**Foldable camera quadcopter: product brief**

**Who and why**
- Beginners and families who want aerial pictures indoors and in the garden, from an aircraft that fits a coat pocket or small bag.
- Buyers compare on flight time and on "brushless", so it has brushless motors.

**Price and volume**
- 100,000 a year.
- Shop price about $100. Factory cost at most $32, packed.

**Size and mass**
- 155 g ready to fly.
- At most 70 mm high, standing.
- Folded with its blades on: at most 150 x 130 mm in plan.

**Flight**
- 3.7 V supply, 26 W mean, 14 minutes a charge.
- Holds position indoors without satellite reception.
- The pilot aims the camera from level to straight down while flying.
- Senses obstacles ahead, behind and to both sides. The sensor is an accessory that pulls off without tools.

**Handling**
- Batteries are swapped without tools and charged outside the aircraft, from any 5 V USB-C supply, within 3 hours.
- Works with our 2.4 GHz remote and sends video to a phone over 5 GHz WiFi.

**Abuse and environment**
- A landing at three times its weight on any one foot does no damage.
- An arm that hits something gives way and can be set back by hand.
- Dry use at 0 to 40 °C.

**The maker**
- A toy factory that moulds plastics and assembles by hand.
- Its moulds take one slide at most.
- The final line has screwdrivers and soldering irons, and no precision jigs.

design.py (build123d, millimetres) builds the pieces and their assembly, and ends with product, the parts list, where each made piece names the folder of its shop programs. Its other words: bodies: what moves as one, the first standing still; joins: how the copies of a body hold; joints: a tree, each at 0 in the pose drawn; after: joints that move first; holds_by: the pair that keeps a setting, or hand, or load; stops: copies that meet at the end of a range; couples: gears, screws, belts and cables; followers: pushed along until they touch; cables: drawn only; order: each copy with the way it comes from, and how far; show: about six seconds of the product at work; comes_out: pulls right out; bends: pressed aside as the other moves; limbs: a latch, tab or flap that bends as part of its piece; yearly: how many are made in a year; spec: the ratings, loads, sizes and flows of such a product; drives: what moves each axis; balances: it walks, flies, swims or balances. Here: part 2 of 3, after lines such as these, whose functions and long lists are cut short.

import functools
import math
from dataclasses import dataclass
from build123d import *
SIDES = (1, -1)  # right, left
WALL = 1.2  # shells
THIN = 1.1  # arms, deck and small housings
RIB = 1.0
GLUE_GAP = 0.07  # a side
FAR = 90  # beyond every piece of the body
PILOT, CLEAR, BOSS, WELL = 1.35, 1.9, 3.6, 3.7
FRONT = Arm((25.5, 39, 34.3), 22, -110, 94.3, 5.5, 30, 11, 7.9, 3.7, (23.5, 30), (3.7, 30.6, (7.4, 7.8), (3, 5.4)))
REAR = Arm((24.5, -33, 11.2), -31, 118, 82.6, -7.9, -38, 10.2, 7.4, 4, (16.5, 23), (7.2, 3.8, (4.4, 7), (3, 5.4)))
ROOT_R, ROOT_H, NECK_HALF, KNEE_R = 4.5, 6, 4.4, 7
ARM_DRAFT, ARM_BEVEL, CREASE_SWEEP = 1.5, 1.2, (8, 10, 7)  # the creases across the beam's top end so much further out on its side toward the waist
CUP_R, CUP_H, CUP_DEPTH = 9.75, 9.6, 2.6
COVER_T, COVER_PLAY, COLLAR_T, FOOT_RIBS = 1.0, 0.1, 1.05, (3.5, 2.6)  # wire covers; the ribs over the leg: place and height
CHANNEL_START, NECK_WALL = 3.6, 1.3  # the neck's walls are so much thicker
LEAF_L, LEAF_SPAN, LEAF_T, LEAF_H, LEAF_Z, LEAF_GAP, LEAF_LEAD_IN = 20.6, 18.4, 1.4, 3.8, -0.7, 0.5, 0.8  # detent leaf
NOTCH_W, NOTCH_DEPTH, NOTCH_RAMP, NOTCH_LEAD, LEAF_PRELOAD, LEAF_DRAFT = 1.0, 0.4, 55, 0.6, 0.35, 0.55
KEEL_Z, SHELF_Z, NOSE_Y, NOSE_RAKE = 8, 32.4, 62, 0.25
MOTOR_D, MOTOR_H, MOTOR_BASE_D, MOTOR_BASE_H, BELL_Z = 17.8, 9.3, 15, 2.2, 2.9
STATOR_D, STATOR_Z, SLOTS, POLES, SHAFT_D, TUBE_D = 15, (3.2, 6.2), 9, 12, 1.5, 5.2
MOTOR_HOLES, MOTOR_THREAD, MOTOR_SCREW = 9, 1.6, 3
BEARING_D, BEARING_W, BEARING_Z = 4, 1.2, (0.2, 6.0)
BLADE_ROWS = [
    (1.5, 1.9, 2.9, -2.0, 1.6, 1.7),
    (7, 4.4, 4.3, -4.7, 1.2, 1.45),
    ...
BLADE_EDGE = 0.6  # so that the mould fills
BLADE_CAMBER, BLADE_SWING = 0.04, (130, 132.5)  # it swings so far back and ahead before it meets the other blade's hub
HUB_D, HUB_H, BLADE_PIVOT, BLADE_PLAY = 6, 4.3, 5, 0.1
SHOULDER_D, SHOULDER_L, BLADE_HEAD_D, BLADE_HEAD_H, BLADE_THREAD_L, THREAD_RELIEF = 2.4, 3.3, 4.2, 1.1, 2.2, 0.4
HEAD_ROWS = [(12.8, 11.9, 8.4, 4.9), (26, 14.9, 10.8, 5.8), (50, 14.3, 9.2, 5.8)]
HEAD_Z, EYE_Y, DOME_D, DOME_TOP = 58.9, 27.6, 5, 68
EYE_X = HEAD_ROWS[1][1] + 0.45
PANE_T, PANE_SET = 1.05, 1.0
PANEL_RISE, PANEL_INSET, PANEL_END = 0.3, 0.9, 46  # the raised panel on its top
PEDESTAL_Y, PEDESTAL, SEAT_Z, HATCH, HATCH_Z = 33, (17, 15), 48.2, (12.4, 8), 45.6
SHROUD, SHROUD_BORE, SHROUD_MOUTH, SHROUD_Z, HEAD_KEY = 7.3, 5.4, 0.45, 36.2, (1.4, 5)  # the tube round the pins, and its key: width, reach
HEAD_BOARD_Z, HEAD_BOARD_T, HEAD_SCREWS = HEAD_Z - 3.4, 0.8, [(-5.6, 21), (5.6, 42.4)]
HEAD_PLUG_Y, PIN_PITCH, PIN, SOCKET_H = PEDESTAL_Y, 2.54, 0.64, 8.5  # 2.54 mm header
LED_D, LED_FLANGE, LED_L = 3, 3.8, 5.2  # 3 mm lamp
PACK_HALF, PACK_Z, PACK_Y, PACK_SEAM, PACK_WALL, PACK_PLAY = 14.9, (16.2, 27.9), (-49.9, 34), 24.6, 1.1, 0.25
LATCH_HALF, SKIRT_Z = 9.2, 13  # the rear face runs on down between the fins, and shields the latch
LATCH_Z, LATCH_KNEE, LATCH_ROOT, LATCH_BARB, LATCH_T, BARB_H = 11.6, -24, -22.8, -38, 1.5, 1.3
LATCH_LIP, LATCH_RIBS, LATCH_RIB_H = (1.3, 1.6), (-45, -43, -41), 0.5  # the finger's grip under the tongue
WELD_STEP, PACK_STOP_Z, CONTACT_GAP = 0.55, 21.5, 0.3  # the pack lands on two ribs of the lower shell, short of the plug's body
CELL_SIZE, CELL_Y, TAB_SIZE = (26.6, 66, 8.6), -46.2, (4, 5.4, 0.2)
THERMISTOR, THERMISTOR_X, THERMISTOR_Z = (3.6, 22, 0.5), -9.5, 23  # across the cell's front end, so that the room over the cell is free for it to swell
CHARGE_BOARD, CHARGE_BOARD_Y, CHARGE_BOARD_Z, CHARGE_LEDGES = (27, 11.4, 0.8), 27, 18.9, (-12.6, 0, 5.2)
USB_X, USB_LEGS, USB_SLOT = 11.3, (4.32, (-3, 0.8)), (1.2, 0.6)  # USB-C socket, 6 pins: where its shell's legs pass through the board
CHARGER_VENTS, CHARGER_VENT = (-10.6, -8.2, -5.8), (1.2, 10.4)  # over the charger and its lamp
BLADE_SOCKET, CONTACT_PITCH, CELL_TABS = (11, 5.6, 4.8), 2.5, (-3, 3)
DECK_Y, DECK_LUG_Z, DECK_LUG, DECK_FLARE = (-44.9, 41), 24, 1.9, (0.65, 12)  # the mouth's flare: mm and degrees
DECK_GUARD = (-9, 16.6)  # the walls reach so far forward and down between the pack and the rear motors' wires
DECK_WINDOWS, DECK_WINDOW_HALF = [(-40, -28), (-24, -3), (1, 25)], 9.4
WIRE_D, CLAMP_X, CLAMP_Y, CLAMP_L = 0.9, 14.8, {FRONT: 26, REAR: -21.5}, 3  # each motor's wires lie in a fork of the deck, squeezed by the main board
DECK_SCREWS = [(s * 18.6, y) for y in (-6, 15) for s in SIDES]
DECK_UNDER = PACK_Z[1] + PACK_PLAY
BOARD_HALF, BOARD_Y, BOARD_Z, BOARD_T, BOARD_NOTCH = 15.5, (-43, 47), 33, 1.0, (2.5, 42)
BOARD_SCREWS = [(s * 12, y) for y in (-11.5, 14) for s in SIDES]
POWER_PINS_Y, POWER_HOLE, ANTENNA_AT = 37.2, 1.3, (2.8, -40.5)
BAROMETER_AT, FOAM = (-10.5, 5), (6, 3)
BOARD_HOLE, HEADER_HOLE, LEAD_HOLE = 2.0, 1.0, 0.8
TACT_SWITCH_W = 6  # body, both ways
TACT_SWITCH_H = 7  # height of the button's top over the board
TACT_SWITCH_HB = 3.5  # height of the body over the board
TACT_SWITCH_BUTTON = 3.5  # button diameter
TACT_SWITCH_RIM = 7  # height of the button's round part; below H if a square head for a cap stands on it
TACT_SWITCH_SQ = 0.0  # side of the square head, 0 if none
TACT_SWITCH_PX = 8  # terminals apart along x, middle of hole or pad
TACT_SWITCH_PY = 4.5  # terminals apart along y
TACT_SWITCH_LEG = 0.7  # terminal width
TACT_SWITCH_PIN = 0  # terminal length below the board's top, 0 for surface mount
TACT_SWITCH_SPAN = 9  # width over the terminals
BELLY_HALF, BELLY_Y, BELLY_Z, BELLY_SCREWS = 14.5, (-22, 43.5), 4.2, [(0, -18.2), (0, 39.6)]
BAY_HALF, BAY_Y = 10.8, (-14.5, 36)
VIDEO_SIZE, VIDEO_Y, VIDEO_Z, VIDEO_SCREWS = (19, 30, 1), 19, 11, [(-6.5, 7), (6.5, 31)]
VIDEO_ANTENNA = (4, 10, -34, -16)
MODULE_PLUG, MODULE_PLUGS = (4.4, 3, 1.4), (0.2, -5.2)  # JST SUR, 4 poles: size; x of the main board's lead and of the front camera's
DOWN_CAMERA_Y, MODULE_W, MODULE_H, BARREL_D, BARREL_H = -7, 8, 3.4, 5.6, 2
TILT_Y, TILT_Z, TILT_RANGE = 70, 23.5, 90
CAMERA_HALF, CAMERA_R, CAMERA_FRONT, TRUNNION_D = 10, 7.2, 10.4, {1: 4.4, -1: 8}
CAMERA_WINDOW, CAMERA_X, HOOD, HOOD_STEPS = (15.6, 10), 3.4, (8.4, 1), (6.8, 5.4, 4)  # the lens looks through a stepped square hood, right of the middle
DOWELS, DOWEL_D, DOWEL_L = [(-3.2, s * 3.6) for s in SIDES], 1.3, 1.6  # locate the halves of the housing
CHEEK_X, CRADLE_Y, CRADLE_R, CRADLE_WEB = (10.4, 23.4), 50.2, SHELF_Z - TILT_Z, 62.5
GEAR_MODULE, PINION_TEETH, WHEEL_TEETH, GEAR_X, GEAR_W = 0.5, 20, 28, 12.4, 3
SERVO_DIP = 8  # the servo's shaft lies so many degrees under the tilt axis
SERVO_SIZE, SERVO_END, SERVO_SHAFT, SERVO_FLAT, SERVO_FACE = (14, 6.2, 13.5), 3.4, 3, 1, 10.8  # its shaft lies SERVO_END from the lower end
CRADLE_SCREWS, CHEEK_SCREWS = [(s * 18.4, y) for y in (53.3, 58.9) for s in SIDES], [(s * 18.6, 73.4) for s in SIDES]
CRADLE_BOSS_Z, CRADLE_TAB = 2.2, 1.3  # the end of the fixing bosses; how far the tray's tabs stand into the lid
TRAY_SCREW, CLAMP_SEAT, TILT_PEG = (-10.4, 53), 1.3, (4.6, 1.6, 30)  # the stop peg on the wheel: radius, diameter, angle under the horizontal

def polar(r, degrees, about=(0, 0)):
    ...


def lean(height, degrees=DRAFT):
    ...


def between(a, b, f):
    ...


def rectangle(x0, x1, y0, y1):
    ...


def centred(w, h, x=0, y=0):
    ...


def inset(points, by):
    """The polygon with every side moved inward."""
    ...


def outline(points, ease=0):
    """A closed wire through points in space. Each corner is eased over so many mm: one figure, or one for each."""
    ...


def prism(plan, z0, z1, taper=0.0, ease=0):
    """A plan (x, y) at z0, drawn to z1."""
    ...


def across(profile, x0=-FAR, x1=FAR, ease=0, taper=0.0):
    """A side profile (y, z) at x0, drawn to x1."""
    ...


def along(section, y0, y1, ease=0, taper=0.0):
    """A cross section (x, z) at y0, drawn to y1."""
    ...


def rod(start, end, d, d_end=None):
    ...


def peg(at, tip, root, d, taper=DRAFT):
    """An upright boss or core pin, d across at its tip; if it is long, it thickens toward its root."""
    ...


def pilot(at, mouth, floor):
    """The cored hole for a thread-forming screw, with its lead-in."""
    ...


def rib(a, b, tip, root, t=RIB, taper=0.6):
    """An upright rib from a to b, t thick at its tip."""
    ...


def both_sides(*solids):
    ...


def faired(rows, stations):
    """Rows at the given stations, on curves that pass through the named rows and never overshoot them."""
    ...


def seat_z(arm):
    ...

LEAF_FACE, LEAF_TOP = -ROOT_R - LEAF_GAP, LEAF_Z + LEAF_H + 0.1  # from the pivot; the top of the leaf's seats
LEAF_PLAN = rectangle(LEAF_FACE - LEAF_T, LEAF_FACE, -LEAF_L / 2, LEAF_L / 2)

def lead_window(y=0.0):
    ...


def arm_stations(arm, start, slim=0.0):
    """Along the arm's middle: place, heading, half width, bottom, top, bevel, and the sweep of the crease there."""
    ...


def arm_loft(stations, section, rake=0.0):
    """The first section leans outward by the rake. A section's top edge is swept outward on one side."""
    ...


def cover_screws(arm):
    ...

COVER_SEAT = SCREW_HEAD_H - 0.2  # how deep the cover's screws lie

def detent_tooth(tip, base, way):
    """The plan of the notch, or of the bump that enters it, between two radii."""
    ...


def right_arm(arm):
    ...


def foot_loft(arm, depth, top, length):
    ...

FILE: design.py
COVER_INSET = THIN + COVER_PLAY + 0.03


def cover_plate(arm, low, high, depth=COVER_INSET):
    """A layer that follows the arm's underside."""
    stations = arm_stations(arm, CHANNEL_START + depth - THIN, NECK_WALL)
    centre = (arm.reach, arm.offset)
    strip = arm_loft([*stations[:-3], stations[-1]], lambda half, bottom, *_: [(half - depth, bottom + low), (half - depth, bottom + high)])
    return strip + rod((*centre, low - arm.drop), (*centre, high - arm.drop), 2 * (CUP_R - depth))


def leg_hollow(arm, depth=THIN):
    return foot_loft(arm, depth, COVER_T + 0.5 - arm.drop, arm.foot[1] * 0.78) if arm is FRONT else foot_loft(arm, depth, COVER_T + 0.5 - arm.drop, arm.foot[1] - depth) & peg((arm.reach, arm.offset), -20, 0, 2 * (CUP_R - THIN - depth - 0.5), 0.6)


@functools.cache
def right_cover(arm):
    """Closes the wire channel and the cup from below, and carries the leg or the stub."""
    bottom, centre = -arm.drop, (arm.reach, arm.offset)
    low, high, r = bottom + COVER_T - 0.2, seat_z(arm) - WALL - 0.1, CUP_R - COVER_INSET - 0.03
    with BuildPart() as part:
        add(cover_plate(arm, 0, COVER_T))
        # a collar in the cup and two ribs carry the leg's load up to the motor's seat; the wires pass through its gap
        collar = rod((*centre, low), (*centre, high), 2 * r, 2 * (r - lean(high - low, ARM_DRAFT))) - peg(centre, low - 0.1, high + 0.1, 2 * (r - COLLAR_T - 0.2), 0.6)
        add(collar - prism(centred(6, 5.2, arm.reach - r, arm.offset), low - 0.1, high + 0.1, -0.6))
        y, half = FOOT_RIBS[0], math.sqrt((r - COLLAR_T) ** 2 - (FOOT_RIBS[0] - RIB) ** 2)
        add([rib((arm.reach - half, arm.offset + s * y), (arm.reach + half, arm.offset + s * y), low + FOOT_RIBS[1], low) for s in SIDES])
        add(foot_loft(arm, 0, bottom, arm.foot[1]))
        add([peg(at, bottom + COVER_SEAT + COVER_T, bottom + 0.5, WELL + 1.9) for at in cover_screws(arm)])  # screw wells
        add([leg_hollow(arm), *(peg(at, bottom + COVER_SEAT, bottom - 1, WELL) + peg(at, bottom, bottom + 4, CLEAR, 0) for at in cover_screws(arm))], mode=Mode.SUBTRACT)
    return part.part


def mirrored(shape, plane=Plane.YZ):
    with BuildPart() as part:
        add(shape)
        mirror(about=plane, mode=Mode.REPLACE)
    return part.part


def make_front_right_arm():
    return right_arm(FRONT)


def make_front_left_arm():
    return mirrored(right_arm(FRONT))


def make_rear_right_arm():
    return right_arm(REAR)


def make_rear_left_arm():
    return mirrored(right_arm(REAR))


def make_front_right_cover():
    return right_cover(FRONT)


def make_front_left_cover():
    return mirrored(right_cover(FRONT))


def make_rear_right_cover():
    return right_cover(REAR)


def make_rear_left_cover():
    return mirrored(right_cover(REAR))


def make_detent_leaf():
    """Bears at both ends; its bump clicks into the arm's root, under the wires' groove, and has a ramp on top for the arm to push it aside. The origin is the pivot"""
    tip, top = ROOT_R - NOTCH_DEPTH - LEAF_PRELOAD, LEAF_Z + LEAF_H
    with BuildPart() as leaf:
        add(prism(LEAF_PLAN, LEAF_Z, top, LEAF_DRAFT))
        add(prism(detent_tooth(tip, 0.15 - LEAF_FACE, 180), LEAF_Z, top, LEAF_DRAFT))
        add(along([(-tip, top - LEAF_LEAD_IN), (-tip, top + 0.1), (-tip - LEAF_LEAD_IN - 0.1, top + 0.1)], -ROOT_R, ROOT_R), mode=Mode.SUBTRACT)
    return leaf.part


def blade_line(row, f, lift=0.0, camber=BLADE_CAMBER):
    """A point on the blade's camber line, f of the way from the leading edge, or so far above it."""
    r, lead_y, lead_z, trail_y, trail_z, _ = row
    y, z = between((lead_y, lead_z), (trail_y, trail_z), f)
    return Vector(r, y, z + 4 * camber * (lead_y - trail_y) * f * (1 - f) + lift)


def blade_rows():
    root, tip = BLADE_ROWS[0][0], BLADE_ROWS[-1][0]
    return faired(BLADE_ROWS, [root + (tip - root) * math.sin(k / 17 * math.pi / 2) ** 1.15 for k in (*range(15), 17)])


@functools.cache
def anticlockwise_blade():
    """Along x from its pivot; it leads with its +y edge."""
    shape = [(0, 0), (0.12, 0.6), (0.35, 1), (0.68, 0.6), (1, 0)]  # along the chord: how much of the full thickness
    wires = []
    for row in blade_rows():
        faces = [[blade_line(row, f, s * (BLADE_EDGE + (row[5] - BLADE_EDGE) * full) / 2) for f, full in shape] for s in SIDES]
        curves = [Edge.make_spline(points, parameters=[f for f, _ in shape]) for points in faces]
        wires.append(Wire([curves[0], Edge.make_line(faces[0][-1], faces[1][-1]), curves[1].reversed(), Edge.make_line(faces[1][0], faces[0][0])]))
    with BuildPart() as blade:
        add(Solid.make_loft(wires))
        with BuildSketch(Plane.XZ):
            r = HUB_D / 2
            Polygon((0, 0), (r, 0), (r, HUB_H - 0.2), (r - 0.2, HUB_H), (0, HUB_H), align=None)
        revolve(axis=Axis.Z)
        add(peg((0, 0), -0.1, HUB_H, SHOULDER_D + 0.15, 0) + peg((0, 0), SHOULDER_L - 2 * BLADE_PLAY, HUB_H + 2, BLADE_HEAD_D + 0.25, 0), mode=Mode.SUBTRACT)
    return blade.part


def make_blade_a():
    return anticlockwise_blade()


def make_blade_b():
    return mirrored(anticlockwise_blade(), Plane.XZ)


BLADE_RECESS = (2.4, 0.6, 0.9)  # cross recess: span, width, depth


def cross(span, width):
    a, b = span / 2, width / 2
    return [(round(x * c - y * s, 3), round(x * s + y * c, 3)) for c, s in ((1, 0), (0, 1), (-1, 0), (0, -1)) for x, y in ((a, -b), (a, b), (b, b))]


def blade_screw_profile(shank):
    """(r, z) from the tip to the middle of the head; the shoulder seats on z = 0."""
    top, r = SHOULDER_L + BLADE_HEAD_H, BLADE_HEAD_D / 2
    return [(0, -BLADE_THREAD_L), (shank / 2 - 0.15, -BLADE_THREAD_L), (shank / 2, 0.2 - BLADE_THREAD_L), (shank / 2, 0), (SHOULDER_D / 2, 0), (SHOULDER_D / 2, SHOULDER_L), (r, SHOULDER_L), (r, top - 0.35), (r - 0.35, top), (0, top)]


def make_blade_screw():
    with BuildPart() as screw:
        with BuildSketch(Plane.XZ):
            Polygon(*blade_screw_profile(MOTOR_THREAD), align=None)
        revolve(axis=Axis.Z)
        with BuildSketch(Plane.XY.offset(SHOULDER_L + BLADE_HEAD_H)):
            Polygon(*cross(*BLADE_RECESS[:2]), align=None)
        extrude(amount=-BLADE_RECESS[2], mode=Mode.SUBTRACT)
    return screw.part


ON_BASE = (Align.CENTER, Align.CENTER, Align.MIN)


def make_motor_base():
    """The leads leave toward -x"""
    with BuildPart() as base:
        with BuildSketch():
            Circle(MOTOR_BASE_D / 2)
            with Locations((-MOTOR_BASE_D / 2, 0), (MOTOR_BASE_D / 2, 0)):
                RectangleRounded(7.6, 5.4, 1, mode=Mode.SUBTRACT)
            with Locations((0, MOTOR_HOLES / 2), (0, -MOTOR_HOLES / 2)):
                Circle(MOTOR_THREAD / 2, mode=Mode.SUBTRACT)
        extrude(amount=MOTOR_BASE_H)
        Cylinder(TUBE_D / 2, BEARING_Z[1] + BEARING_W, align=ON_BASE)
        Cylinder(BEARING_D / 2 - 0.4, MOTOR_H, align=ON_BASE, mode=Mode.SUBTRACT)
        with Locations((0, 0, BEARING_Z[0] - 1), (0, 0, BEARING_Z[1])):
            Cylinder(BEARING_D / 2, BEARING_W + 1, align=ON_BASE, mode=Mode.SUBTRACT)
    return base.part


def make_motor_bearing():
    """681X, 1.5 x 4 x 1.2"""
    with BuildPart() as bearing:
        Cylinder(BEARING_D / 2, BEARING_W, align=ON_BASE)
        Cylinder(SHAFT_D / 2 + 0.01, BEARING_W, align=ON_BASE, mode=Mode.SUBTRACT)
    return bearing.part


def make_motor_stator():
    """Nine wound teeth."""
    low, high = STATOR_Z
    with BuildPart() as stator:
        with BuildSketch(Plane.XY.offset(low)):
            Circle(STATOR_D / 2)
            Circle(STATOR_D / 2 - 0.7, mode=Mode.SUBTRACT)
            with PolarLocations(STATOR_D / 2, SLOTS, 180 / SLOTS):
                Rectangle(2, 1, mode=Mode.SUBTRACT)
            with PolarLocations(STATOR_D / 3 - 0.1, SLOTS):
                Rectangle(4.4, 1.2)
            Circle(TUBE_D / 2 + 0.8)
            Circle(TUBE_D / 2, mode=Mode.SUBTRACT)
        extrude(amount=high - low)
        with Locations((0, 0, (low + high) / 2)), PolarLocations(0, SLOTS):
            add(across(centred(2.4, high - low + 1), 3.6, 6.6, 0.8))
    return stator.part


def make_motor_bell():
    """Steel bell with twelve magnets, a spoked top, two tapped bosses for the blades, and the shaft with its clip."""
    top, ring = 0.9, MOTOR_D / 2 - 0.55
    with BuildPart() as bell:
        with Locations((0, 0, BELL_Z)):
            Cylinder(MOTOR_D / 2, MOTOR_H - BELL_Z, align=ON_BASE)
        fillet(bell.edges().sort_by(Axis.Z)[-1], 0.6)
        with Locations((0, 0, BELL_Z)):
            Cylinder(ring, MOTOR_H - BELL_Z - top, align=ON_BASE, mode=Mode.SUBTRACT)
        with BuildSketch(Plane.XY.offset(MOTOR_H)):
            Circle(ring - 0.7)
            Circle(2.1, mode=Mode.SUBTRACT)
            for angle in (0, 60, 120):
                Rectangle(MOTOR_D, 1.3, rotation=angle, mode=Mode.SUBTRACT)
            with Locations((BLADE_PIVOT, 0), (-BLADE_PIVOT, 0)):
                Circle(2.0, mode=Mode.SUBTRACT)
        extrude(amount=-top, mode=Mode.SUBTRACT)
        with BuildSketch(Plane.XY.offset(STATOR_Z[0])):
            Circle(ring + 0.1)
            Circle(STATOR_D / 2 + 0.2, mode=Mode.SUBTRACT)
            with PolarLocations(ring, POLES):
                Rectangle(2, 0.8, mode=Mode.SUBTRACT)
        extrude(amount=STATOR_Z[1] - STATOR_Z[0] + 0.4)
        for s in SIDES:
            add(peg((s * BLADE_PIVOT, 0), MOTOR_H - BLADE_THREAD_L - 0.1, MOTOR_H, 3.2, 0))
            add(peg((s * BLADE_PIVOT, 0), MOTOR_H - 3, MOTOR_H + 1, MOTOR_THREAD, 0) + peg((s * BLADE_PIVOT, 0), MOTOR_H - THREAD_RELIEF, MOTOR_H + 1, MOTOR_THREAD + 0.1, 0), mode=Mode.SUBTRACT)
        add([peg((0, 0), -0.6, MOTOR_H + 0.6, SHAFT_D, 0), peg((0, 0), BEARING_Z[1] + BEARING_W + 0.05, MOTOR_H + 0.3, 2.8, 0), peg((0, 0), BEARING_Z[0] - 0.35, BEARING_Z[0] - 0.05, 2.8, 0)])
    return bell.part


# ---------------------------------------------------------------- obstacle head


def head_section(y, depth):
    rows = HEAD_ROWS[:2] if y < HEAD_ROWS[1][0] else HEAD_ROWS[1:]
    _, half, flat, high = between(*rows, (y - rows[0][0]) / (rows[1][0] - rows[0][0]))
    right = [(flat, -high), (half - 0.3, -0.62 * high), (half, 0), (half - 0.3, 0.62 * high), (flat, high)]
    eases = [0.5, 2.4 - 0.7 * depth, 0, 2.4 - 0.7 * depth, 0.5]
    return [(x, HEAD_Z + z) for x, z in inset([*right, *((-x, z) for x, z in right[::-1])], depth)], eases * 2


def head_loft(ys, depth):
    """The upper half of the head, or of a room in it; its ends lean in for draft."""
    wires = []
    for y, slope in zip(ys, (lean(1, 0.6), *[0] * (len(ys) - 2), -lean(1, 0.6))):
        points, eases = head_section(y, depth)
        foot = [(x + math.copysign(0.08, x) * depth, HEAD_Z - depth) for x, _ in (points[2], points[7])]
        wires.append(outline([(x, y + slope * (z - HEAD_Z), z) for x, z in [foot[0], *points[3:7], foot[1]]], eases[2:8]))
    return Solid.make_loft(wires, ruled=True)


HEAD_BACK, HEAD_WAIST, HEAD_FRONT = (row[0] for row in HEAD_ROWS)
PANE_Y = {1: HEAD_FRONT - PANE_SET - PANE_T - 0.1, -1: HEAD_BACK + PANE_SET + PANE_T + 0.1}  # inner faces of the end panes
# Emitters: the back of each flange, and the way it looks
EMITTERS = [(10.7, EYE_Y, 0), (0, HEAD_FRONT - 5.6, 90), (-10.7, EYE_Y, 180), (0, HEAD_BACK + 5.6, 270)]
LEAD_BEND, LEAD = 1.6, 0.45


@functools.cache
def head_half():
    """Half of a flat tube, with a groove for a pane at each end and a collared hole to each side."""
    with BuildPart() as half:
        add(head_loft((HEAD_BACK, HEAD_WAIST, HEAD_FRONT), 0))
        add(both_sides(rod((EYE_X - 1.45, EYE_Y, HEAD_Z), (EYE_X, EYE_Y, HEAD_Z), 5.2, 4.9)))
        split(bisect_by=Plane.XY.offset(HEAD_Z))
        rooms = [head_loft((PANE_Y[-1] + 1, HEAD_WAIST, PANE_Y[1] - 1), THIN), head_loft((HEAD_BACK - 0.5, HEAD_WAIST, HEAD_FRONT + 0.5), THIN + 0.5)]
        rooms += [head_loft(sorted((y - 0.08 * end, y + end * (PANE_T + 0.08))), THIN) for end, y in PANE_Y.items()]
        add([*rooms, rod((-20, EYE_Y, HEAD_Z), (20, EYE_Y, HEAD_Z), LED_D + 0.1)], mode=Mode.SUBTRACT)
    return half.part


def head_panel():
    """The raised middle of the top, which runs out toward the front."""
    wires = []
    for y, rise in ((HEAD_BACK + 0.6, PANEL_RISE), (HEAD_WAIST, PANEL_RISE), (PANEL_END - 8, PANEL_RISE), (PANEL_END, -0.05)):
        flat, z = head_section(y, 0)[0][4]
        x = flat - PANEL_INSET
        wires.append(outline([(u, y, z + v) for u, v in ((x + 0.3, -0.4), (x - 0.4, rise), (0.4 - x, rise), (-x - 0.3, -0.4))]))
    return Solid.make_loft(wires, ruled=True)


def make_head_top():
    board = HEAD_BOARD_Z + HEAD_BOARD_T
    with BuildPart() as top:
        add([head_half(), head_panel()])
        # screw bosses, and a light-tight well down to the board that hides the emitters from the receiver
        add([*(peg(at, board, HEAD_Z + 4.9, BOSS - 0.2, 0.6) for at in HEAD_SCREWS), peg((0, EYE_Y), board, HEAD_Z + 5.2, DOME_D + 2.3, 0.6)])
        add([peg((0, EYE_Y), HEAD_Z + 6.5, board - 0.1, DOME_D + 0.1, 0.6), *(pilot(at, board, HEAD_Z + 4.2) for at in HEAD_SCREWS)], mode=Mode.SUBTRACT)
    return top.part


HEAD_FLOOR, HEAD_SCREW_Z, SNAP_W, SNAP_BARB = HEAD_Z - HEAD_ROWS[1][3], HEAD_BOARD_Z - 1, 4, 0.4


def snap_window():
    """Over the right snap leg's barb, so that the mould can form its 45 degree ramp, which lets the head be pulled off."""
    x, catch = HATCH[0] / 2, HATCH_Z - 0.05
    ramp = [(x - 0.5, catch + 0.5), (x + SNAP_BARB, catch - SNAP_BARB), (x + 3, catch - SNAP_BARB), (x + 3, HEAD_Z), (x - 0.5, HEAD_Z)]
    return prism(rectangle(x - 0.22, x + 0.8, PEDESTAL_Y - SNAP_W / 2 - 0.1, PEDESTAL_Y + SNAP_W / 2 + 0.1), catch - 1, HEAD_FLOOR + 2, -0.6) & along(ramp, 0, FAR)


def shroud_bore(wider=0.0):
    return prism(centred(SHROUD_BORE + wider, SHROUD_BORE + wider, 0, HEAD_PLUG_Y), SHROUD_Z + SHROUD_MOUTH, HEAD_FLOOR + 2, -0.55)


def make_head_base():
    x, catch, mouth = HATCH[0] / 2 - 0.1, HATCH_Z - 0.05, SHROUD_BORE + 2 * SHROUD_MOUTH
    with BuildPart() as base:
        add(head_half().mirror(Plane.XY.offset(HEAD_Z)))
        # pedestal, snap legs and screw wells
        plan = centred(*PEDESTAL, 0, PEDESTAL_Y)
        add(prism(plan, SEAT_Z, HEAD_FLOOR + 0.5, -1, 5) - prism(inset(plan, 1), SEAT_Z - 0.1, HEAD_FLOOR + 1, 1, 4.4))
        leg = [(x - 1.25, HEAD_FLOOR + 0.5), (x - 1.12, catch - 2), (x - 0.15, catch - 2), (x + 0.1 + SNAP_BARB, catch - 0.6), (x + 0.1 + SNAP_BARB, catch + 0.6), (x, catch + 0.6), (x, HEAD_FLOOR + 0.5)]
        add(both_sides(along(leg, 0, FAR) & prism(centred(FAR, SNAP_W - 0.04, 0, PEDESTAL_Y), catch - 2.2, HEAD_FLOOR + 1, -0.6)))
        add(both_sides(snap_window()), mode=Mode.SUBTRACT)
        add([peg(at, HEAD_BOARD_Z, HEAD_FLOOR + 0.9, WELL + 1.7) for at in HEAD_SCREWS])
        add([peg(at, HEAD_SCREW_Z, HEAD_FLOOR - 1, WELL) + peg(at, HEAD_FLOOR, HEAD_Z - 2, CLEAR, 0) for at in HEAD_SCREWS], mode=Mode.SUBTRACT)
        # the shroud ends beyond the pins and finds the socket first; its key lets it into the hatch one way only
        add([prism(centred(SHROUD, SHROUD, 0, HEAD_PLUG_Y), SHROUD_Z, HEAD_FLOOR + 0.5, -0.55), rib((0, HEAD_PLUG_Y + SHROUD_BORE / 2), (0, HEAD_PLUG_Y + HEAD_KEY[1]), SHROUD_Z, HEAD_FLOOR + 0.5, HEAD_KEY[0])])
        add([shroud_bore(), prism(centred(mouth, mouth, 0, HEAD_PLUG_Y), SHROUD_Z, SHROUD_Z + SHROUD_MOUTH, 45)], mode=Mode.SUBTRACT)
    return base.part


def head_pane(end):
    """An opaque pane, with a collar round the emitter that looks through it."""
    inner = PANE_Y[end]
    outer = inner + end * PANE_T
    points, eases = head_section(outer, THIN + 0.08)
    with BuildPart() as pane:
        add(along(points, inner, outer, eases))
        add(rod((0, outer, HEAD_Z), (0, outer + end * 0.6, HEAD_Z), 5.4, 5.1))
        add(rod((0, inner - end, HEAD_Z), (0, outer + end, HEAD_Z), LED_D + 0.1), mode=Mode.SUBTRACT)
    return pane.part


def make_front_pane():
    return head_pane(1)


def make_rear_pane():
    return head_pane(-1)


HEAD_BOARD_PLAN = [(-8.4, 17.2), (8.4, 17.2), (10.6, 25), (10.6, 30), (9.6, 46), (-9.6, 46), (-10.6, 30), (-10.6, 25)]
HEADER_PINS = [(sx * PIN_PITCH / 2, sy * PIN_PITCH / 2) for sy in SIDES for sx in SIDES]
HEAD_NETS = ("SCL", "+3V0", "SDA", "GND")
RECEIVER_PINS, RECEIVER_LEAD_Y = [-2, 0, 2], -0.6


def emitter_holes(x, y, way):
    return [polar(s * PIN_PITCH / 2, way + 90, polar(-LEAD_BEND, way, (x, y))) for s in SIDES]


def bare_board(plan, t, holes):
    with BuildPart() as board:
        with BuildSketch():
            Polygon(*plan, align=None)
            for at, d in holes:
                with Locations(at):
                    Circle(d / 2, mode=Mode.SUBTRACT)
        extrude(amount=t)
    return board.part


def make_head_board():
    """Its outline and holes"""
    holes = [(at, BOARD_HOLE) for at in HEAD_SCREWS] + [(at, LEAD_HOLE) for e in EMITTERS for at in emitter_holes(*e)]
    holes += [((x, HEAD_PLUG_Y + y), HEADER_HOLE) for x, y in HEADER_PINS] + [((x, EYE_Y + RECEIVER_LEAD_Y), LEAD_HOLE) for x in RECEIVER_PINS]
    return bare_board(HEAD_BOARD_PLAN, HEAD_BOARD_T, holes)


def lamp_body():
    """A 3 mm lamp along z, its flange on z = 0."""
    with BuildPart() as lamp:
        Cylinder(LED_D / 2, LED_L, align=ON_BASE)
        fillet(lamp.edges().sort_by(Axis.Z)[-1], LED_D / 2 - 0.1)
        Cylinder(LED_FLANGE / 2, 1, align=ON_BASE)
    return lamp.part


def make_nose_lamp():
    with BuildPart() as lamp:
        add(lamp_body())
        with Locations((PIN_PITCH / 2, 0, -1.5), (-PIN_PITCH / 2, 0, -1.5)):
            Box(LEAD, LEAD, 3)
    return lamp.part


def make_emitter():
    """Looks along x; its leads are bent down into the board."""
    down, h = HEAD_BOARD_Z - HEAD_Z - 0.6, LEAD / 2
    with BuildPart() as emitter:
        add(lamp_body().rotate(Axis.Y, 90))
        for s in SIDES:
            add(along([(0.2, h), (-LEAD_BEND - h, h), (-LEAD_BEND - h, down), (-LEAD_BEND + h, down), (-LEAD_BEND + h, -h), (0.2, -h)], s * PIN_PITCH / 2 - h, s * PIN_PITCH / 2 + h))
    return emitter.part


def make_receiver():
    """The origin lies on the board's top."""
    top = DOME_TOP - HEAD_BOARD_Z - HEAD_BOARD_T
    with BuildPart() as receiver:
        with Locations((0, 0, top - 6.5)):
            Cylinder(DOME_D / 2, 6.5, align=ON_BASE)
        fillet(receiver.edges().sort_by(Axis.Z)[-1], DOME_D / 2 - 0.3)
        with Locations(*[(x, RECEIVER_LEAD_Y, -HEAD_BOARD_T - 0.6) for x in RECEIVER_PINS]):
            Box(LEAD, LEAD, top - 4.5, align=ON_BASE)
    return receiver.part


def make_head_plug():
    """2 x 2 long pins under the head's board, whose underside is z = 0"""
    tip = BOARD_Z + BOARD_T + SOCKET_H - 5.5 - HEAD_BOARD_Z
    with BuildPart() as header:
        with Locations((0, 0, -1.25)):
            Box(2 * PIN_PITCH, 2 * PIN_PITCH, 2.5)
        with Locations(*[(x, y, tip) for x, y in HEADER_PINS]):
            Box(PIN, PIN, HEAD_BOARD_T + 1 - tip, align=ON_BASE)
    return header.part


def make_head_socket():
    with BuildPart() as socket:
        Box(2 * PIN_PITCH, 2 * PIN_PITCH, SOCKET_H, align=ON_BASE)
        with Locations(*[(x, y, SOCKET_H - 6.5) for x, y in HEADER_PINS]):
            Box(PIN - 0.02, PIN - 0.02, 7, align=ON_BASE, mode=Mode.SUBTRACT)
        with Locations(*[(x, y, -2.6) for x, y in HEADER_PINS]):
            Box(0.6, 0.3, 2.7, align=ON_BASE)
    return socket.part


# ---------------------------------------------------------------- battery pack

PACK_PLAN = rectangle(-PACK_HALF, PACK_HALF, PACK_Y[0], PACK_Y[1])
CHARGE_TOP = CHARGE_BOARD_Z + CHARGE_BOARD[2]
CONTACTS = [(k - 1.5) * CONTACT_PITCH for k in range(4)]  # two blades a pole
LATCH_BACK, TRAY_BACK = PACK_Y[0] + 1.7, PACK_Y[0] + PACK_WALL + 0.3
TRAY_PLAN = rectangle(-PACK_HALF, PACK_HALF, TRAY_BACK, PACK_Y[1])


def latch_wide(profile):
    """A side profile as wide as the latch, which narrows downward."""
    return across(profile) & prism(centred(2 * LATCH_HALF, 3 * FAR), PACK_Z[0] + 0.5, KEEL_Z, 0.6)


def latch_gap():
    """Between the tongue and the pack's closed floor, which is its stop. It widens toward the rear, for a slide."""
    top, knee = LATCH_Z + LATCH_T, LATCH_KNEE - 0.6
    roof = lambda y: PACK_Z[0] - 0.02 - (y - TRAY_BACK) * lean(1, 0.6)
    return [(-FAR, top - lean(FAR + knee, 0.6)), (knee, top), (LATCH_ROOT, top + LATCH_ROOT - knee), (LATCH_ROOT, roof(LATCH_ROOT)), (-FAR, roof(-FAR))]


def weld_step(depth):
    """The room of the lid's tongue, inside the tray's rim."""
    plan = rectangle(WELD_STEP - PACK_HALF, PACK_HALF - WELD_STEP, CELL_Y, PACK_Y[1] - WELD_STEP)
    return prism(plan, PACK_SEAM + 0.1, PACK_SEAM - depth, 0, [0, 0, 0.7, 0.7])


def pack_notches():
    """For the blade socket in the front wall, and for the USB-C plug in the right one."""
    front = prism(centred(BLADE_SOCKET[0] + 0.15, 4, 0, PACK_Y[1]), CHARGE_TOP - 0.05, 30, -0.6)
    return [front, prism(centred(4, 9.6, PACK_HALF, CHARGE_BOARD_Y), CHARGE_TOP - 0.3, 30, -0.6)]


def make_battery_tray():
    """A closed box round the cell, with the latch outside its floor."""
    low, (lip, lip_h) = PACK_Z[0], LATCH_LIP
    with BuildPart() as tray:
        add(prism(TRAY_PLAN, PACK_SEAM, low, 0.6, [0, 0, 1, 1]))
        add(prism(inset(TRAY_PLAN, PACK_WALL), PACK_SEAM + 0.1, low + PACK_WALL, 0.6, 0.4), mode=Mode.SUBTRACT)
        add([weld_step(WELD_STEP + 0.05), *pack_notches()], mode=Mode.SUBTRACT)
        # the latch: a tongue with a lip and ribs for the finger to draw the pack out by, and its barb
        under = [(LATCH_BACK, LATCH_Z - lip_h), (LATCH_BACK + lip - 0.1, LATCH_Z - lip_h), (LATCH_BACK + lip, LATCH_Z)]
        for y in LATCH_RIBS:
            under += [(y - 0.7, LATCH_Z), (y - 0.1, LATCH_Z - LATCH_RIB_H), (y + 0.4, LATCH_Z - LATCH_RIB_H), (y + 0.5, LATCH_Z)]
        profile = [*under, (LATCH_KNEE, LATCH_Z), (LATCH_KNEE + low + 0.3 - LATCH_Z, low + 0.3), (LATCH_BACK, low + 0.3)]
        add(latch_wide(profile) - across(latch_gap()))
        add(across([(LATCH_BARB, LATCH_Z + 0.1), (LATCH_BARB, LATCH_Z - BARB_H), (LATCH_BARB + 0.6, LATCH_Z - BARB_H), (LATCH_BARB + 3.8, LATCH_Z + 0.1)], -5, 5))
        # ledges under the charge board and a fence ahead of the cell
        add([rib((x, CHARGE_BOARD_Y - 4.5), (x, PACK_Y[1] - 0.6), CHARGE_BOARD_Z, low + 0.5) for x in CHARGE_LEDGES])
        add([rib((s * 9.4, CELL_Y + CELL_SIZE[1] + 0.85), (s * (PACK_HALF - 0.5), CELL_Y + CELL_SIZE[1] + 0.85), CHARGE_TOP + 1, low + 0.5) for s in SIDES])
    return tray.part


def make_battery_lid():
    """With the pack's rear face, a tab that closes the tray's right notch, and pegs that hold its board down."""
    with BuildPart() as lid:
        add(prism(PACK_PLAN, PACK_SEAM, PACK_Z[1], 0.6, [0.3, 0.3, 1, 1]))
        add(prism(inset(rectangle(-PACK_HALF, PACK_HALF, PACK_Y[0] + 0.2, PACK_Y[1]), PACK_WALL), PACK_SEAM, PACK_Z[1] - PACK_WALL, 0.6, [0, 0, 0.4, 0.4]), mode=Mode.SUBTRACT)
        face = rectangle(-PACK_HALF, PACK_HALF, PACK_Y[0], PACK_Y[0] + PACK_WALL + 0.2)
        beside_skirt = prism(rectangle(LATCH_HALF, FAR, -FAR, 0), PACK_Z[0], KEEL_Z, -0.6)
        add(prism(face, PACK_SEAM, SKIRT_Z, 0.6, [0.3, 0.3, 0, 0]) - both_sides(beside_skirt))
        inside = prism(inset(rectangle(-PACK_HALF, PACK_HALF, -FAR, PACK_Y[1]), PACK_WALL), PACK_SEAM - 1, PACK_SEAM + 1, 0, 0.4)
        add(weld_step(WELD_STEP) - inside - pack_notches()[0])  # the tongue that locates it, and is welded in shear
        add([peg((-12.6, CHARGE_BOARD_Y + s * 4.4), CHARGE_TOP, PACK_Z[1] - 0.5, 1.5, 0.6) for s in SIDES])
        add(prism(centred(PACK_WALL, 9.4, PACK_HALF - PACK_WALL / 2, CHARGE_BOARD_Y), PACK_SEAM, CHARGE_TOP + 3.6))
        add([prism(centred(*CHARGER_VENT, x, CHARGE_BOARD_Y), PACK_Z[1] - WALL - 0.2, PACK_Z[1] + 1, 0, 0.5) for x in CHARGER_VENTS], mode=Mode.SUBTRACT)
    return lid.part


def make_cell():
    """Pouch cell, lying on z = 0 from y = 0"""
    w, length, t = CELL_SIZE
    with BuildPart() as cell:
        add(along(centred(w, t, 0, t / 2), 0, length, 1.8))
    return cell.part


def make_thermistor():
    """A film thermistor, taped on the cell; its leads leave at y = 0"""
    with BuildPart() as film:
        Box(*THERMISTOR, align=(Align.CENTER, Align.MAX, Align.MIN))
    return film.part


def make_cell_tab():
    with BuildPart() as tab:
        Box(*TAB_SIZE, align=(Align.CENTER, Align.MIN, Align.MIN))
    return tab.part


CHARGE_PLAN = centred(*CHARGE_BOARD[:2], 0, CHARGE_BOARD_Y)


def make_charge_board():
    """Its outline and holes"""
    with BuildPart() as board:
        with BuildSketch():
            Polygon(*CHARGE_PLAN, align=None)
            with Locations(*[(USB_X + x, CHARGE_BOARD_Y + s * USB_LEGS[0]) for x in USB_LEGS[1] for s in SIDES]):
                SlotOverall(*USB_SLOT, mode=Mode.SUBTRACT)
        extrude(amount=CHARGE_BOARD[2])
    return board.part


def make_blade_socket():
    """Its mouth lies on y = 0, and it stands on z = 0"""
    w, deep, high = BLADE_SOCKET
    with BuildPart() as socket:
        add(prism(rectangle(-w / 2, w / 2, -deep, 0), 0, high))
        add([prism(centred(0.44, 2 * deep - 1.6, x, 0), 0.8, high - 0.8) for x in CONTACTS], mode=Mode.SUBTRACT)
    return socket.part


PLUG_Y = (PACK_Y[1] + CONTACT_GAP, PACK_Y[1] + CONTACT_GAP + 4.4)


def make_blade_plug():
    """Hangs under the main board, whose underside is z = 0"""
    low = CHARGE_TOP - BOARD_Z
    with BuildPart() as plug:
        add(prism(rectangle(-6, 6, *PLUG_Y), low, 0))
        add(prism(centred(13, 2.4, 0, PLUG_Y[0]), -2.4, 0.1), mode=Mode.SUBTRACT)
        add([prism(rectangle(x - 0.2, x + 0.2, PLUG_Y[0] - 4.4, PLUG_Y[0] + 1), low + 1, low + BLADE_SOCKET[2] - 1) for x in CONTACTS])
        add([peg((x, POWER_PINS_Y), -1, BOARD_T + 0.8, POWER_HOLE - 0.2, 0) for x in CONTACTS])
    return plug.part

# ---------------------------------------------------------------- deck, main board and belly


def wire_fork(y):
    """On the deck's right edge: it holds three wires one above the other, and the main board closes it."""
    slot, top = WIRE_D + 0.1, DECK_UNDER + THIN
    block = prism(centred(slot + 2 * RIB - 0.2, CLAMP_L, CLAMP_X, y), BOARD_Z, top - 0.2, -0.6)
    return block - prism(centred(slot, CLAMP_L + 1, CLAMP_X, y), BOARD_Z - 3 * WIRE_D + 0.1, BOARD_Z + 0.1)


def make_deck():
    """The roof and walls of the battery's tunnel, from its flared mouth on; the main board stands on its posts."""
    half, top, (flare, angle) = PACK_HALF + PACK_PLAY + THIN + 0.05, DECK_UNDER + THIN, DECK_FLARE
    with BuildPart() as deck:
        add(prism(rectangle(-half, half, *DECK_Y), DECK_LUG_Z, top, 0.6))
        add(prism(rectangle(THIN - half, half - THIN, -FAR, FAR), DECK_LUG_Z - 0.1, DECK_UNDER, 0.6), mode=Mode.SUBTRACT)
        add(both_sides(prism(rectangle(half - THIN, half, DECK_Y[0], DECK_GUARD[0]), DECK_LUG_Z, DECK_GUARD[1], 0.55)))
        mouth = [(half - THIN + flare + 0.1, DECK_GUARD[1] - 2), (half - THIN + flare - 0.1, DECK_UNDER + flare)]
        add(along([*mouth, *((-x, z) for x, z in mouth[::-1])], DECK_Y[0] - 0.01, DECK_Y[0] + 5, 0, angle), mode=Mode.SUBTRACT)
        for x, y in DECK_SCREWS[::2]:
            add(both_sides(prism(rectangle(half - 0.5, x + DECK_LUG, y - 2.2, y + 2.2), DECK_LUG_Z, DECK_LUG_Z + THIN, 0, [0, 1.4, 1.4, 0])))
        add([*(peg(at, BOARD_Z, top - 0.2, BOSS) for at in BOARD_SCREWS), *both_sides(*(wire_fork(y) for y in CLAMP_Y.values()))])
        # pads under the board's ends, and the wall that backs the battery's plug, between two gussets
        add([rib((-3, y), (3, y), BOARD_Z, top - 0.2) for y in (-26, PLUG_Y[1] + 1.4)])
        add(rib((-7.6, PLUG_Y[1] + 0.65), (7.6, PLUG_Y[1] + 0.65), CHARGE_TOP, DECK_UNDER + 0.2, THIN))
        add([rib((s * 6.9, PLUG_Y[0] + 0.3), (s * 6.9, PLUG_Y[1] + 0.6), CHARGE_TOP + 0.2, DECK_UNDER + 0.2) for s in SIDES])
        add(prism(rectangle(-6.2, 6.2, PLUG_Y[0] - 5, PLUG_Y[1] + 0.1), DECK_UNDER, top + 1), mode=Mode.SUBTRACT)
        add([pilot(at, BOARD_Z, DECK_UNDER - 0.5) for at in BOARD_SCREWS] + [peg(at, DECK_LUG_Z - 1, DECK_LUG_Z + 2, CLEAR, 0) for at in DECK_SCREWS], mode=Mode.SUBTRACT)
        with BuildSketch(Plane.XY.offset(DECK_UNDER - 1)):
            for y0, y1 in DECK_WINDOWS:
                with Locations((0, (y0 + y1) / 2)):
                    RectangleRounded(2 * DECK_WINDOW_HALF, y1 - y0, 3)
        extrude(amount=THIN + 1.5, mode=Mode.SUBTRACT)  # air windows
    return deck.part


BOARD_PLAN = [(-BOARD_HALF, BOARD_Y[0]), (BOARD_HALF, BOARD_Y[0]), (BOARD_HALF, BOARD_Y[1]), (BOARD_NOTCH[0] + 0.5, BOARD_Y[1]), (BOARD_NOTCH[0], BOARD_NOTCH[1] + 1), (BOARD_NOTCH[0] - 1, BOARD_NOTCH[1])]
BOARD_PLAN += [(-x, y) for x, y in BOARD_PLAN[:1:-1]]


def make_main_board():
    holes = [(at, BOARD_HOLE) for at in BOARD_SCREWS]
    holes += [((x, POWER_PINS_Y), POWER_HOLE) for x in CONTACTS] + [((x, HEAD_PLUG_Y + y), HEADER_HOLE) for x, y in HEADER_PINS] + [(ANTENNA_AT, LEAD_HOLE)]
    return bare_board(BOARD_PLAN, BOARD_T, holes)


def make_tact_switch_body():
    side, pin = TACT_SWITCH_W / 2, TACT_SWITCH_PX / 2
    leg = [(side - 0.3, 1), (side - 0.3, 1.3), (side + 0.7, 1.3), (side + 0.7, 0.3), (TACT_SWITCH_SPAN / 2, 0.3), (TACT_SWITCH_SPAN / 2, 0), (side + 0.4, 0), (side + 0.4, 1)]
    if TACT_SWITCH_PIN:  # kinked, so that it holds in the board until it is soldered
        leg = [(side - 0.3, 1), (side - 0.3, 1.3), (pin + 0.15, 1.3), (pin + 0.15, 0), (TACT_SWITCH_SPAN / 2, -1), (pin + 0.15, -2), (pin + 0.1, -TACT_SWITCH_PIN),
               (pin - 0.1, -TACT_SWITCH_PIN), (pin - 0.15, -2), (TACT_SWITCH_SPAN / 2 - 0.3, -1), (pin - 0.15, 0), (pin - 0.15, 1)]
    with BuildPart() as body:
        with Locations((0, 0, (TACT_SWITCH_HB - 0.4) / 2)):
            Box(TACT_SWITCH_W, TACT_SWITCH_W, TACT_SWITCH_HB - 0.4)
        with Locations((0, 0, TACT_SWITCH_HB - 0.2)):
            Box(TACT_SWITCH_W - 0.3, TACT_SWITCH_W - 0.3, 0.4)  # the steel cover
        with Locations(*[(s * 0.38 * TACT_SWITCH_W, t * 0.38 * TACT_SWITCH_W, TACT_SWITCH_HB + 0.1) for s in (-1, 1) for t in (-1, 1)]):
            Cylinder(0.07 * TACT_SWITCH_W, 0.2)  # the pegs that rivet it on
        with Locations((0, 0, TACT_SWITCH_HB)):
            Cylinder(TACT_SWITCH_BUTTON / 2 + 0.1, 2.6, mode=Mode.SUBTRACT)
        for y in (-TACT_SWITCH_PY / 2, TACT_SWITCH_PY / 2):
            with BuildSketch(Plane.XZ.offset(y)):
                with BuildLine():
                    Polyline(*leg, close=True)
                make_face()
                mirror(about=Plane.YZ)
            extrude(amount=TACT_SWITCH_LEG / 2, both=True)
    return body.part


def make_tact_switch_button():
    with BuildPart() as button:
        with Locations((0, 0, TACT_SWITCH_HB - 0.8)):
            Cylinder(TACT_SWITCH_BUTTON / 2, TACT_SWITCH_RIM - TACT_SWITCH_HB + 0.8, align=(Align.CENTER, Align.CENTER, Align.MIN))
        chamfer(button.faces().sort_by(Axis.Z)[-1].edges(), 0.15)
        if TACT_SWITCH_SQ:
            with Locations((0, 0, (TACT_SWITCH_RIM + TACT_SWITCH_H) / 2)):
                Box(TACT_SWITCH_SQ, TACT_SWITCH_SQ, TACT_SWITCH_H - TACT_SWITCH_RIM)  # a cap presses onto it
    return button.part


def lead_socket(poles):
    """JST SH, upright, with a key at one end."""
    with BuildPart() as socket:
        Box(poles + 2, 2.9, 4.25, align=ON_BASE)
        with Locations((0, 0, 1)):
            Box(poles + 1, 1.9, 4, align=ON_BASE, mode=Mode.SUBTRACT)
        with Locations((poles / 2, 1.2, 1)):
            Box(0.6, 0.6, 4, align=ON_BASE, mode=Mode.SUBTRACT)
    return socket.part


LEAD_PLUG_H = 5.6


def lead_plug(poles):
    with BuildPart() as plug:
        with Locations((0, 0, 1)):
            Box(poles + 1.02, 1.92, LEAD_PLUG_H - 1, align=ON_BASE)
        with Locations((poles / 2, 1.1, 1)):
            Box(0.5, 0.5, 3, align=ON_BASE)
        with Locations((0, 0, 4.5)):
            Box(poles + 2, 2.4, LEAD_PLUG_H - 4.5, align=ON_BASE)
    return plug.part


def make_barometer_foam():
    with BuildPart() as foam:
        Box(FOAM[0], FOAM[0], FOAM[1], align=ON_BASE)
    return foam.part


BELLY_SEAT = KEEL_Z - WALL


def belly_form(depth):
    return prism(inset(rectangle(-BELLY_HALF, BELLY_HALF, *BELLY_Y), depth * 1.05 - (0.3 if depth else 0)), KEEL_Z + (0.9 if depth else 0), BELLY_Z + depth, 18, 3.5 - 0.6 * depth)


def make_belly_cover():
    floor, camera = BELLY_Z + THIN, (0, DOWN_CAMERA_Y)
    with BuildPart() as cover:
        add(belly_form(0))
        add(belly_form(THIN), mode=Mode.SUBTRACT)
        add([peg(at, KEEL_Z, floor - 0.3, WELL + 1.9) for at in BELLY_SCREWS] + [peg(at, VIDEO_Z, floor - 0.3, BOSS) for at in VIDEO_SCREWS])
        add(peg(camera, BELLY_Z + 0.4 + BARREL_H, floor - 0.3, BARREL_D + 2.3))
        # ribs that enter the bay and locate the cover
        add([rib((s * (BAY_HALF - 0.7), y - 2.5), (s * (BAY_HALF - 0.7), y + 2.5), KEEL_Z + 1, floor - 0.3) for s in SIDES for y in (BAY_Y[0] + 4.8, BAY_Y[1] - 4.8)])
        holes = [peg(at, BELLY_SEAT, BELLY_Z - 1, WELL) + peg(at, BELLY_Z, KEEL_Z + 1, CLEAR, 0) for at in BELLY_SCREWS] + [pilot(at, VIDEO_Z, floor) for at in VIDEO_SCREWS]
        add([*holes, peg(camera, BELLY_Z - 1, KEEL_Z, BARREL_D + 0.2, 0)], mode=Mode.SUBTRACT)
        with BuildSketch(Plane.XY.offset(BELLY_Z - 1)):
            with Locations((0, VIDEO_Y)), GridLocations(2.8, 1, 7, 1):
                SlotOverall(17, 1.3, rotation=90)
        extrude(amount=3, mode=Mode.SUBTRACT)  # air slots under the video module
    return cover.part


MODULE_PLUG_Y = VIDEO_Y + 14


def module_plug_body(w):
    """With a key on its top."""
    _, length, high = MODULE_PLUG
    with BuildPart() as plug:
        Box(w, length, high)
        with Locations((1, 0, high / 2)):
            Box(0.6, length, 0.6)
    return plug.part


def make_module_plug():
    return module_plug_body(MODULE_PLUG[0] + 0.04)


def make_video_module():
    """Its board lies on z = 0; shield can, and sockets for the two cameras and the lead to the main board."""
    w, length, t = VIDEO_SIZE
    with BuildPart() as module:
        add(bare_board(centred(w, length, 0, VIDEO_Y), t, [(at, BOARD_HOLE) for at in VIDEO_SCREWS]))
        add([prism(centred(15, 14, 0, VIDEO_Y), t, t + 1.8), prism(centred(6, 3, 1, VIDEO_Y - 13), t, t + 1.6), prism(centred(11, 3.5, -2.5, VIDEO_Y + 12.8), t, t + 2.4)])
        with Locations(*[(x, MODULE_PLUG_Y, t + 1.2) for x in MODULE_PLUGS]):
            add(module_plug_body(MODULE_PLUG[0]), mode=Mode.SUBTRACT)
    return module.part


def make_video_antenna():
    """A flexible printed dipole with its solder point."""
    x0, x1, _, y1 = VIDEO_ANTENNA
    with BuildPart() as antenna:
        add([prism(rectangle(*VIDEO_ANTENNA), 0, 0.3, 0, 1), peg(((x0 + x1) / 2, y1 - 2), 1.2, 0, 2, 0)])
    return antenna.part


def make_camera_module():
    """Looks along z from the back of its board."""
    with BuildPart() as module:
        Box(MODULE_W, MODULE_W, MODULE_H, align=ON_BASE)
        Cylinder(BARREL_D / 2, MODULE_H + BARREL_H, align=ON_BASE)
        add(peg((0, 0), MODULE_H + BARREL_H - 0.6, MODULE_H + BARREL_H + 0.1, 1.6, 55), mode=Mode.SUBTRACT)
    return module.part


# ---------------------------------------------------------------- camera unit, whose pieces have their origin on the tilt axis


@functools.cache
def cradle_form(depth=0.0):
    """The lid's outside: two cheeks joined by a box. The tray is the same, mirrored."""
    back, r, low = CRADLE_Y - TILT_Y + depth, CRADLE_R - depth, -0.5 * bool(depth)
    half, gap, web = CHEEK_X[1] - depth, CHEEK_X[0] + depth, CRADLE_WEB - TILT_Y - depth
    with BuildPart() as form:
        with BuildSketch(Plane.YZ):
            with BuildLine():
                Polyline((0, r), (back + lean(r), r), (back, low), (r + 0.3, low))
                TangentArc((0, r), (r + 0.3, low), tangent=(1, 0))
            make_face()
        extrude(amount=half + 1, both=True)
        add(prism(centred(2 * half, 2 * FAR), -1, r + 1, 1.5), mode=Mode.INTERSECT)
        fillet([e for e in form.edges() if abs(e.center().X) > half - 1 and e.center().Z > 3 and e.center().Y > back + 1], 3.2 - depth)
        add(prism(rectangle(-gap, gap, web, FAR), -1, r + 1, -0.6), mode=Mode.SUBTRACT)
    return form.part


def in_cradle(at):
    return (at[0], at[1] - TILT_Y)


SERVO_AXIS = polar(GEAR_MODULE * (PINION_TEETH + WHEEL_TEETH) / 2, 180 + SERVO_DIP)  # y, z
SERVO_PLAN = centred(*SERVO_SIZE[:2], SERVO_FACE - SERVO_SIZE[0] / 2, SERVO_AXIS[0])
SERVO_RIBS = (SERVO_FACE - SERVO_SIZE[0] + 2, SERVO_FACE - 2)


def cradle_half():
    """What lid and tray share: the shell, the trunnions' bearings and the ribs behind the servo."""
    with BuildPart() as half:
        add(cradle_form() - cradle_form(THIN))
        add([rib((x, CRADLE_Y - TILT_Y + 0.5), (x, SERVO_PLAN[0][1] - 0.16), 0, CRADLE_R - 0.5, 1.3) for x in SERVO_RIBS])
        add([rod((0, 0, 0), (s * 13, 0, 0), d + 0.2) for s, d in TRUNNION_D.items()], mode=Mode.SUBTRACT)
    return half.part


def tilt_peg(turned=0):
    """(y, z) of the wheel's stop peg."""
    return polar(TILT_PEG[0], 180 + TILT_PEG[2] - turned)


def make_camera_lid():
    within, cheeks = cradle_form(THIN / 2), [in_cradle(at) for at in CHEEK_SCREWS]
    with BuildPart() as lid:
        add(cradle_half())
        y = tilt_peg(TILT_RANGE)[0] + TILT_PEG[1] / 2 + 0.7
        inner = [peg(at, 0, CRADLE_R, WELL + 1.7, 0.6) for at in cheeks] + [rib((GEAR_X + GEAR_W + 0.4, y), (CHEEK_X[1], y), 2.8, CRADLE_R, 1.3)]
        inner += [rib(at, (math.copysign(CHEEK_X[1], at[0]), at[1]), 0.4, CRADLE_R, WELL + 0.6) for at in cheeks]
        add([solid & within & prism(centred(FAR, FAR), 0, 20) for solid in inner])
        add([peg(in_cradle(at), z, CRADLE_R - 0.5, BOSS - 0.2, 0.6) for at, z in (*((at, CRADLE_BOSS_Z) for at in CRADLE_SCREWS), (TRAY_SCREW, 0))])
        add([rib(in_cradle((x, CRADLE_Y + 0.6)), in_cradle((x, y)), CRADLE_BOSS_Z, CRADLE_R - 0.5, BOSS - 0.4) for x, y in CRADLE_SCREWS[:2]])  # the rear two bosses stand on the back wall
        holes = [peg(at, CLAMP_SEAT, CRADLE_R + 1, WELL - 0.2, 0.6) + peg(at, -1, 3, CLEAR, 0) for at in cheeks]
        holes += [pilot(in_cradle(at), CRADLE_R, CRADLE_BOSS_Z + 1) for at in CRADLE_SCREWS] + [pilot(in_cradle(TRAY_SCREW), 0, CRADLE_R - THIN)]
        # one window for the leads, and one that holds the servo's upper end
        holes += [prism(lead_window(TILT_Y), CRADLE_R - THIN - 0.1, CRADLE_R + 1, 0, 1), prism(inset(SERVO_PLAN, -GLUE_GAP), CRADLE_R - THIN - 0.1, CRADLE_R + 1)]
        add(holes, mode=Mode.SUBTRACT)
    return lid.part


def make_camera_tray():
    within, cheeks, middle = cradle_form(THIN / 2).mirror(Plane.XY), [in_cradle(at) for at in CHEEK_SCREWS], in_cradle(TRAY_SCREW)
    with BuildPart() as tray:
        add(cradle_half().mirror(Plane.XY))
        y, z = tilt_peg()
        inner = [peg(at, 0, -CRADLE_R, BOSS, 0.6) for at in cheeks] + [peg(middle, 0, -CRADLE_R, WELL + 1.7, 0.6), rib((GEAR_X + GEAR_W + 0.4, y), (CHEEK_X[1], y), z - TILT_PEG[1] / 2 - 0.02, -CRADLE_R)]
        inner += [rib(at, (math.copysign(CHEEK_X[1], at[0]), at[1]), -0.4, -CRADLE_R) for at in cheeks]
        inner += [rib((GEAR_X + GEAR_W + 0.4, SERVO_AXIS[0]), (CHEEK_X[1], SERVO_AXIS[0]), -1.5, -CRADLE_R, 1.3)]  # keeps the pinion on its shaft, as the stop does the wheel
        inner += [rib((x, SERVO_PLAN[0][1] - 0.6), (x, CRADLE_WEB - TILT_Y - 0.6), SERVO_AXIS[1] - SERVO_END - GLUE_GAP, -CRADLE_R, 1.1) for x in SERVO_RIBS]  # the servo's seat
        # tabs on the side walls, the back and the web locate the lid: the wall's inner face, and the way into the room
        walls = [*(((s * (CHEEK_X[1] - THIN), -5), 90 + 90 * s) for s in SIDES), ((4, CRADLE_Y - TILT_Y + THIN), 90), ((-7, CRADLE_WEB - TILT_Y - THIN), 270)]
        inner += [rib(polar(-0.6, way, at), polar(CRADLE_TAB, way, at), 0, -CRADLE_R, CRADLE_TAB) for at, way in walls]
        add([solid & within & prism(centred(FAR, FAR), 0, -20) for solid in inner])
        add([prism(centred(CRADLE_TAB - 0.1, CRADLE_TAB - 0.1, *polar(CRADLE_TAB / 2, way, at)), 0, CRADLE_TAB, 6) for at, way in walls])
        holes = [pilot(at, 0, -5.6) for at in cheeks] + [peg(middle, -CLAMP_SEAT, -CRADLE_R - 1, WELL - 0.2, 0.6) + peg(middle, -3, 1, CLEAR, 0)]
        add(holes, mode=Mode.SUBTRACT)
    return tray.part


def camera_form(depth):
    """The right half of the housing: round about the axis at the back, square at the front."""
    r, front, start = CAMERA_R - depth, CAMERA_FRONT - depth, -0.5 * bool(depth)
    with BuildPart() as form:
        with BuildSketch(Plane.YZ.offset(start)) as profile:
            with BuildLine():
                Polyline((0, r), (front, r), (front, -r), (0, -r))
                ThreePointArc((0, -r), (-r, 0), (0, r))
            make_face()
            fillet(profile.vertices().group_by(Axis.X)[-1], 1.8 - depth)
        extrude(amount=CAMERA_HALF - depth - start, taper=0.8)
        fillet(form.faces().sort_by(Axis.X)[-1].edges(), 1.5 - depth)
    return form.part


CAMERA_PANE, MODULE_BACK, TRUNNION_FLAT = (16.8, 11.2, 1.05), 2.5, 1.5
PANE_BACK = CAMERA_FRONT - THIN - 0.15 - CAMERA_PANE[2]


def camera_opening():
    return along(centred(*CAMERA_WINDOW), CAMERA_FRONT - THIN - 0.3, CAMERA_FRONT + 2, 2)


def camera_half(side):
    """Drawn as a right half."""
    with BuildPart() as half:
        add(camera_form(0) - camera_form(THIN))
        add(camera_opening(), mode=Mode.SUBTRACT)
        # ribs that hold the module between them and back the pane
        t, inner = 1.25, CAMERA_HALF - 0.6
        add([across(rectangle(y - t, y, s * (MODULE_W / 2 + GLUE_GAP), s * (CAMERA_R - 0.5)), inner, 1, 0, 0.55) for s in SIDES for y in (MODULE_BACK + 2, PANE_BACK - 0.03)])
        add(across(rectangle(MODULE_BACK + 2 - t, MODULE_BACK + 2, -MODULE_W / 2 - 1, MODULE_W / 2 + 1), inner, side * CAMERA_X + MODULE_W / 2 + GLUE_GAP, 0, 0.55))
        add(rod((CAMERA_HALF - 0.5, 0, 0), (CAMERA_HALF + 0.25, 0, 0), TRUNNION_D[side] + 1.6))
        add([rod((0, *at), (inner - 0.2, *at), DOWEL_D + 2.1, DOWEL_D + 2.3) & camera_form(THIN / 2) for at in DOWELS])
    return half.part


def d_section(d, flat, x0, x1):
    """A shaft along x with a flat on its +y side."""
    return rod((x0, 0, 0), (x1, 0, 0), d) - across(rectangle(flat, d, -d, d), x0 - 1, x1 + 1)


def make_camera_right():
    with BuildPart() as half:
        add(camera_half(1))
        add([rod((CAMERA_HALF, 0, 0), (GEAR_X, 0, 0), TRUNNION_D[1]), d_section(TRUNNION_D[1] - 0.4, TRUNNION_FLAT, GEAR_X, GEAR_X + GEAR_W)])
        add([rod((0, *at), (-DOWEL_L, *at), DOWEL_D) for at in DOWELS])
        add(rod((CAMERA_HALF - 2, 0, 0), (GEAR_X - 0.8, 0, 0), 2.3, 2.2), mode=Mode.SUBTRACT)
    return half.part
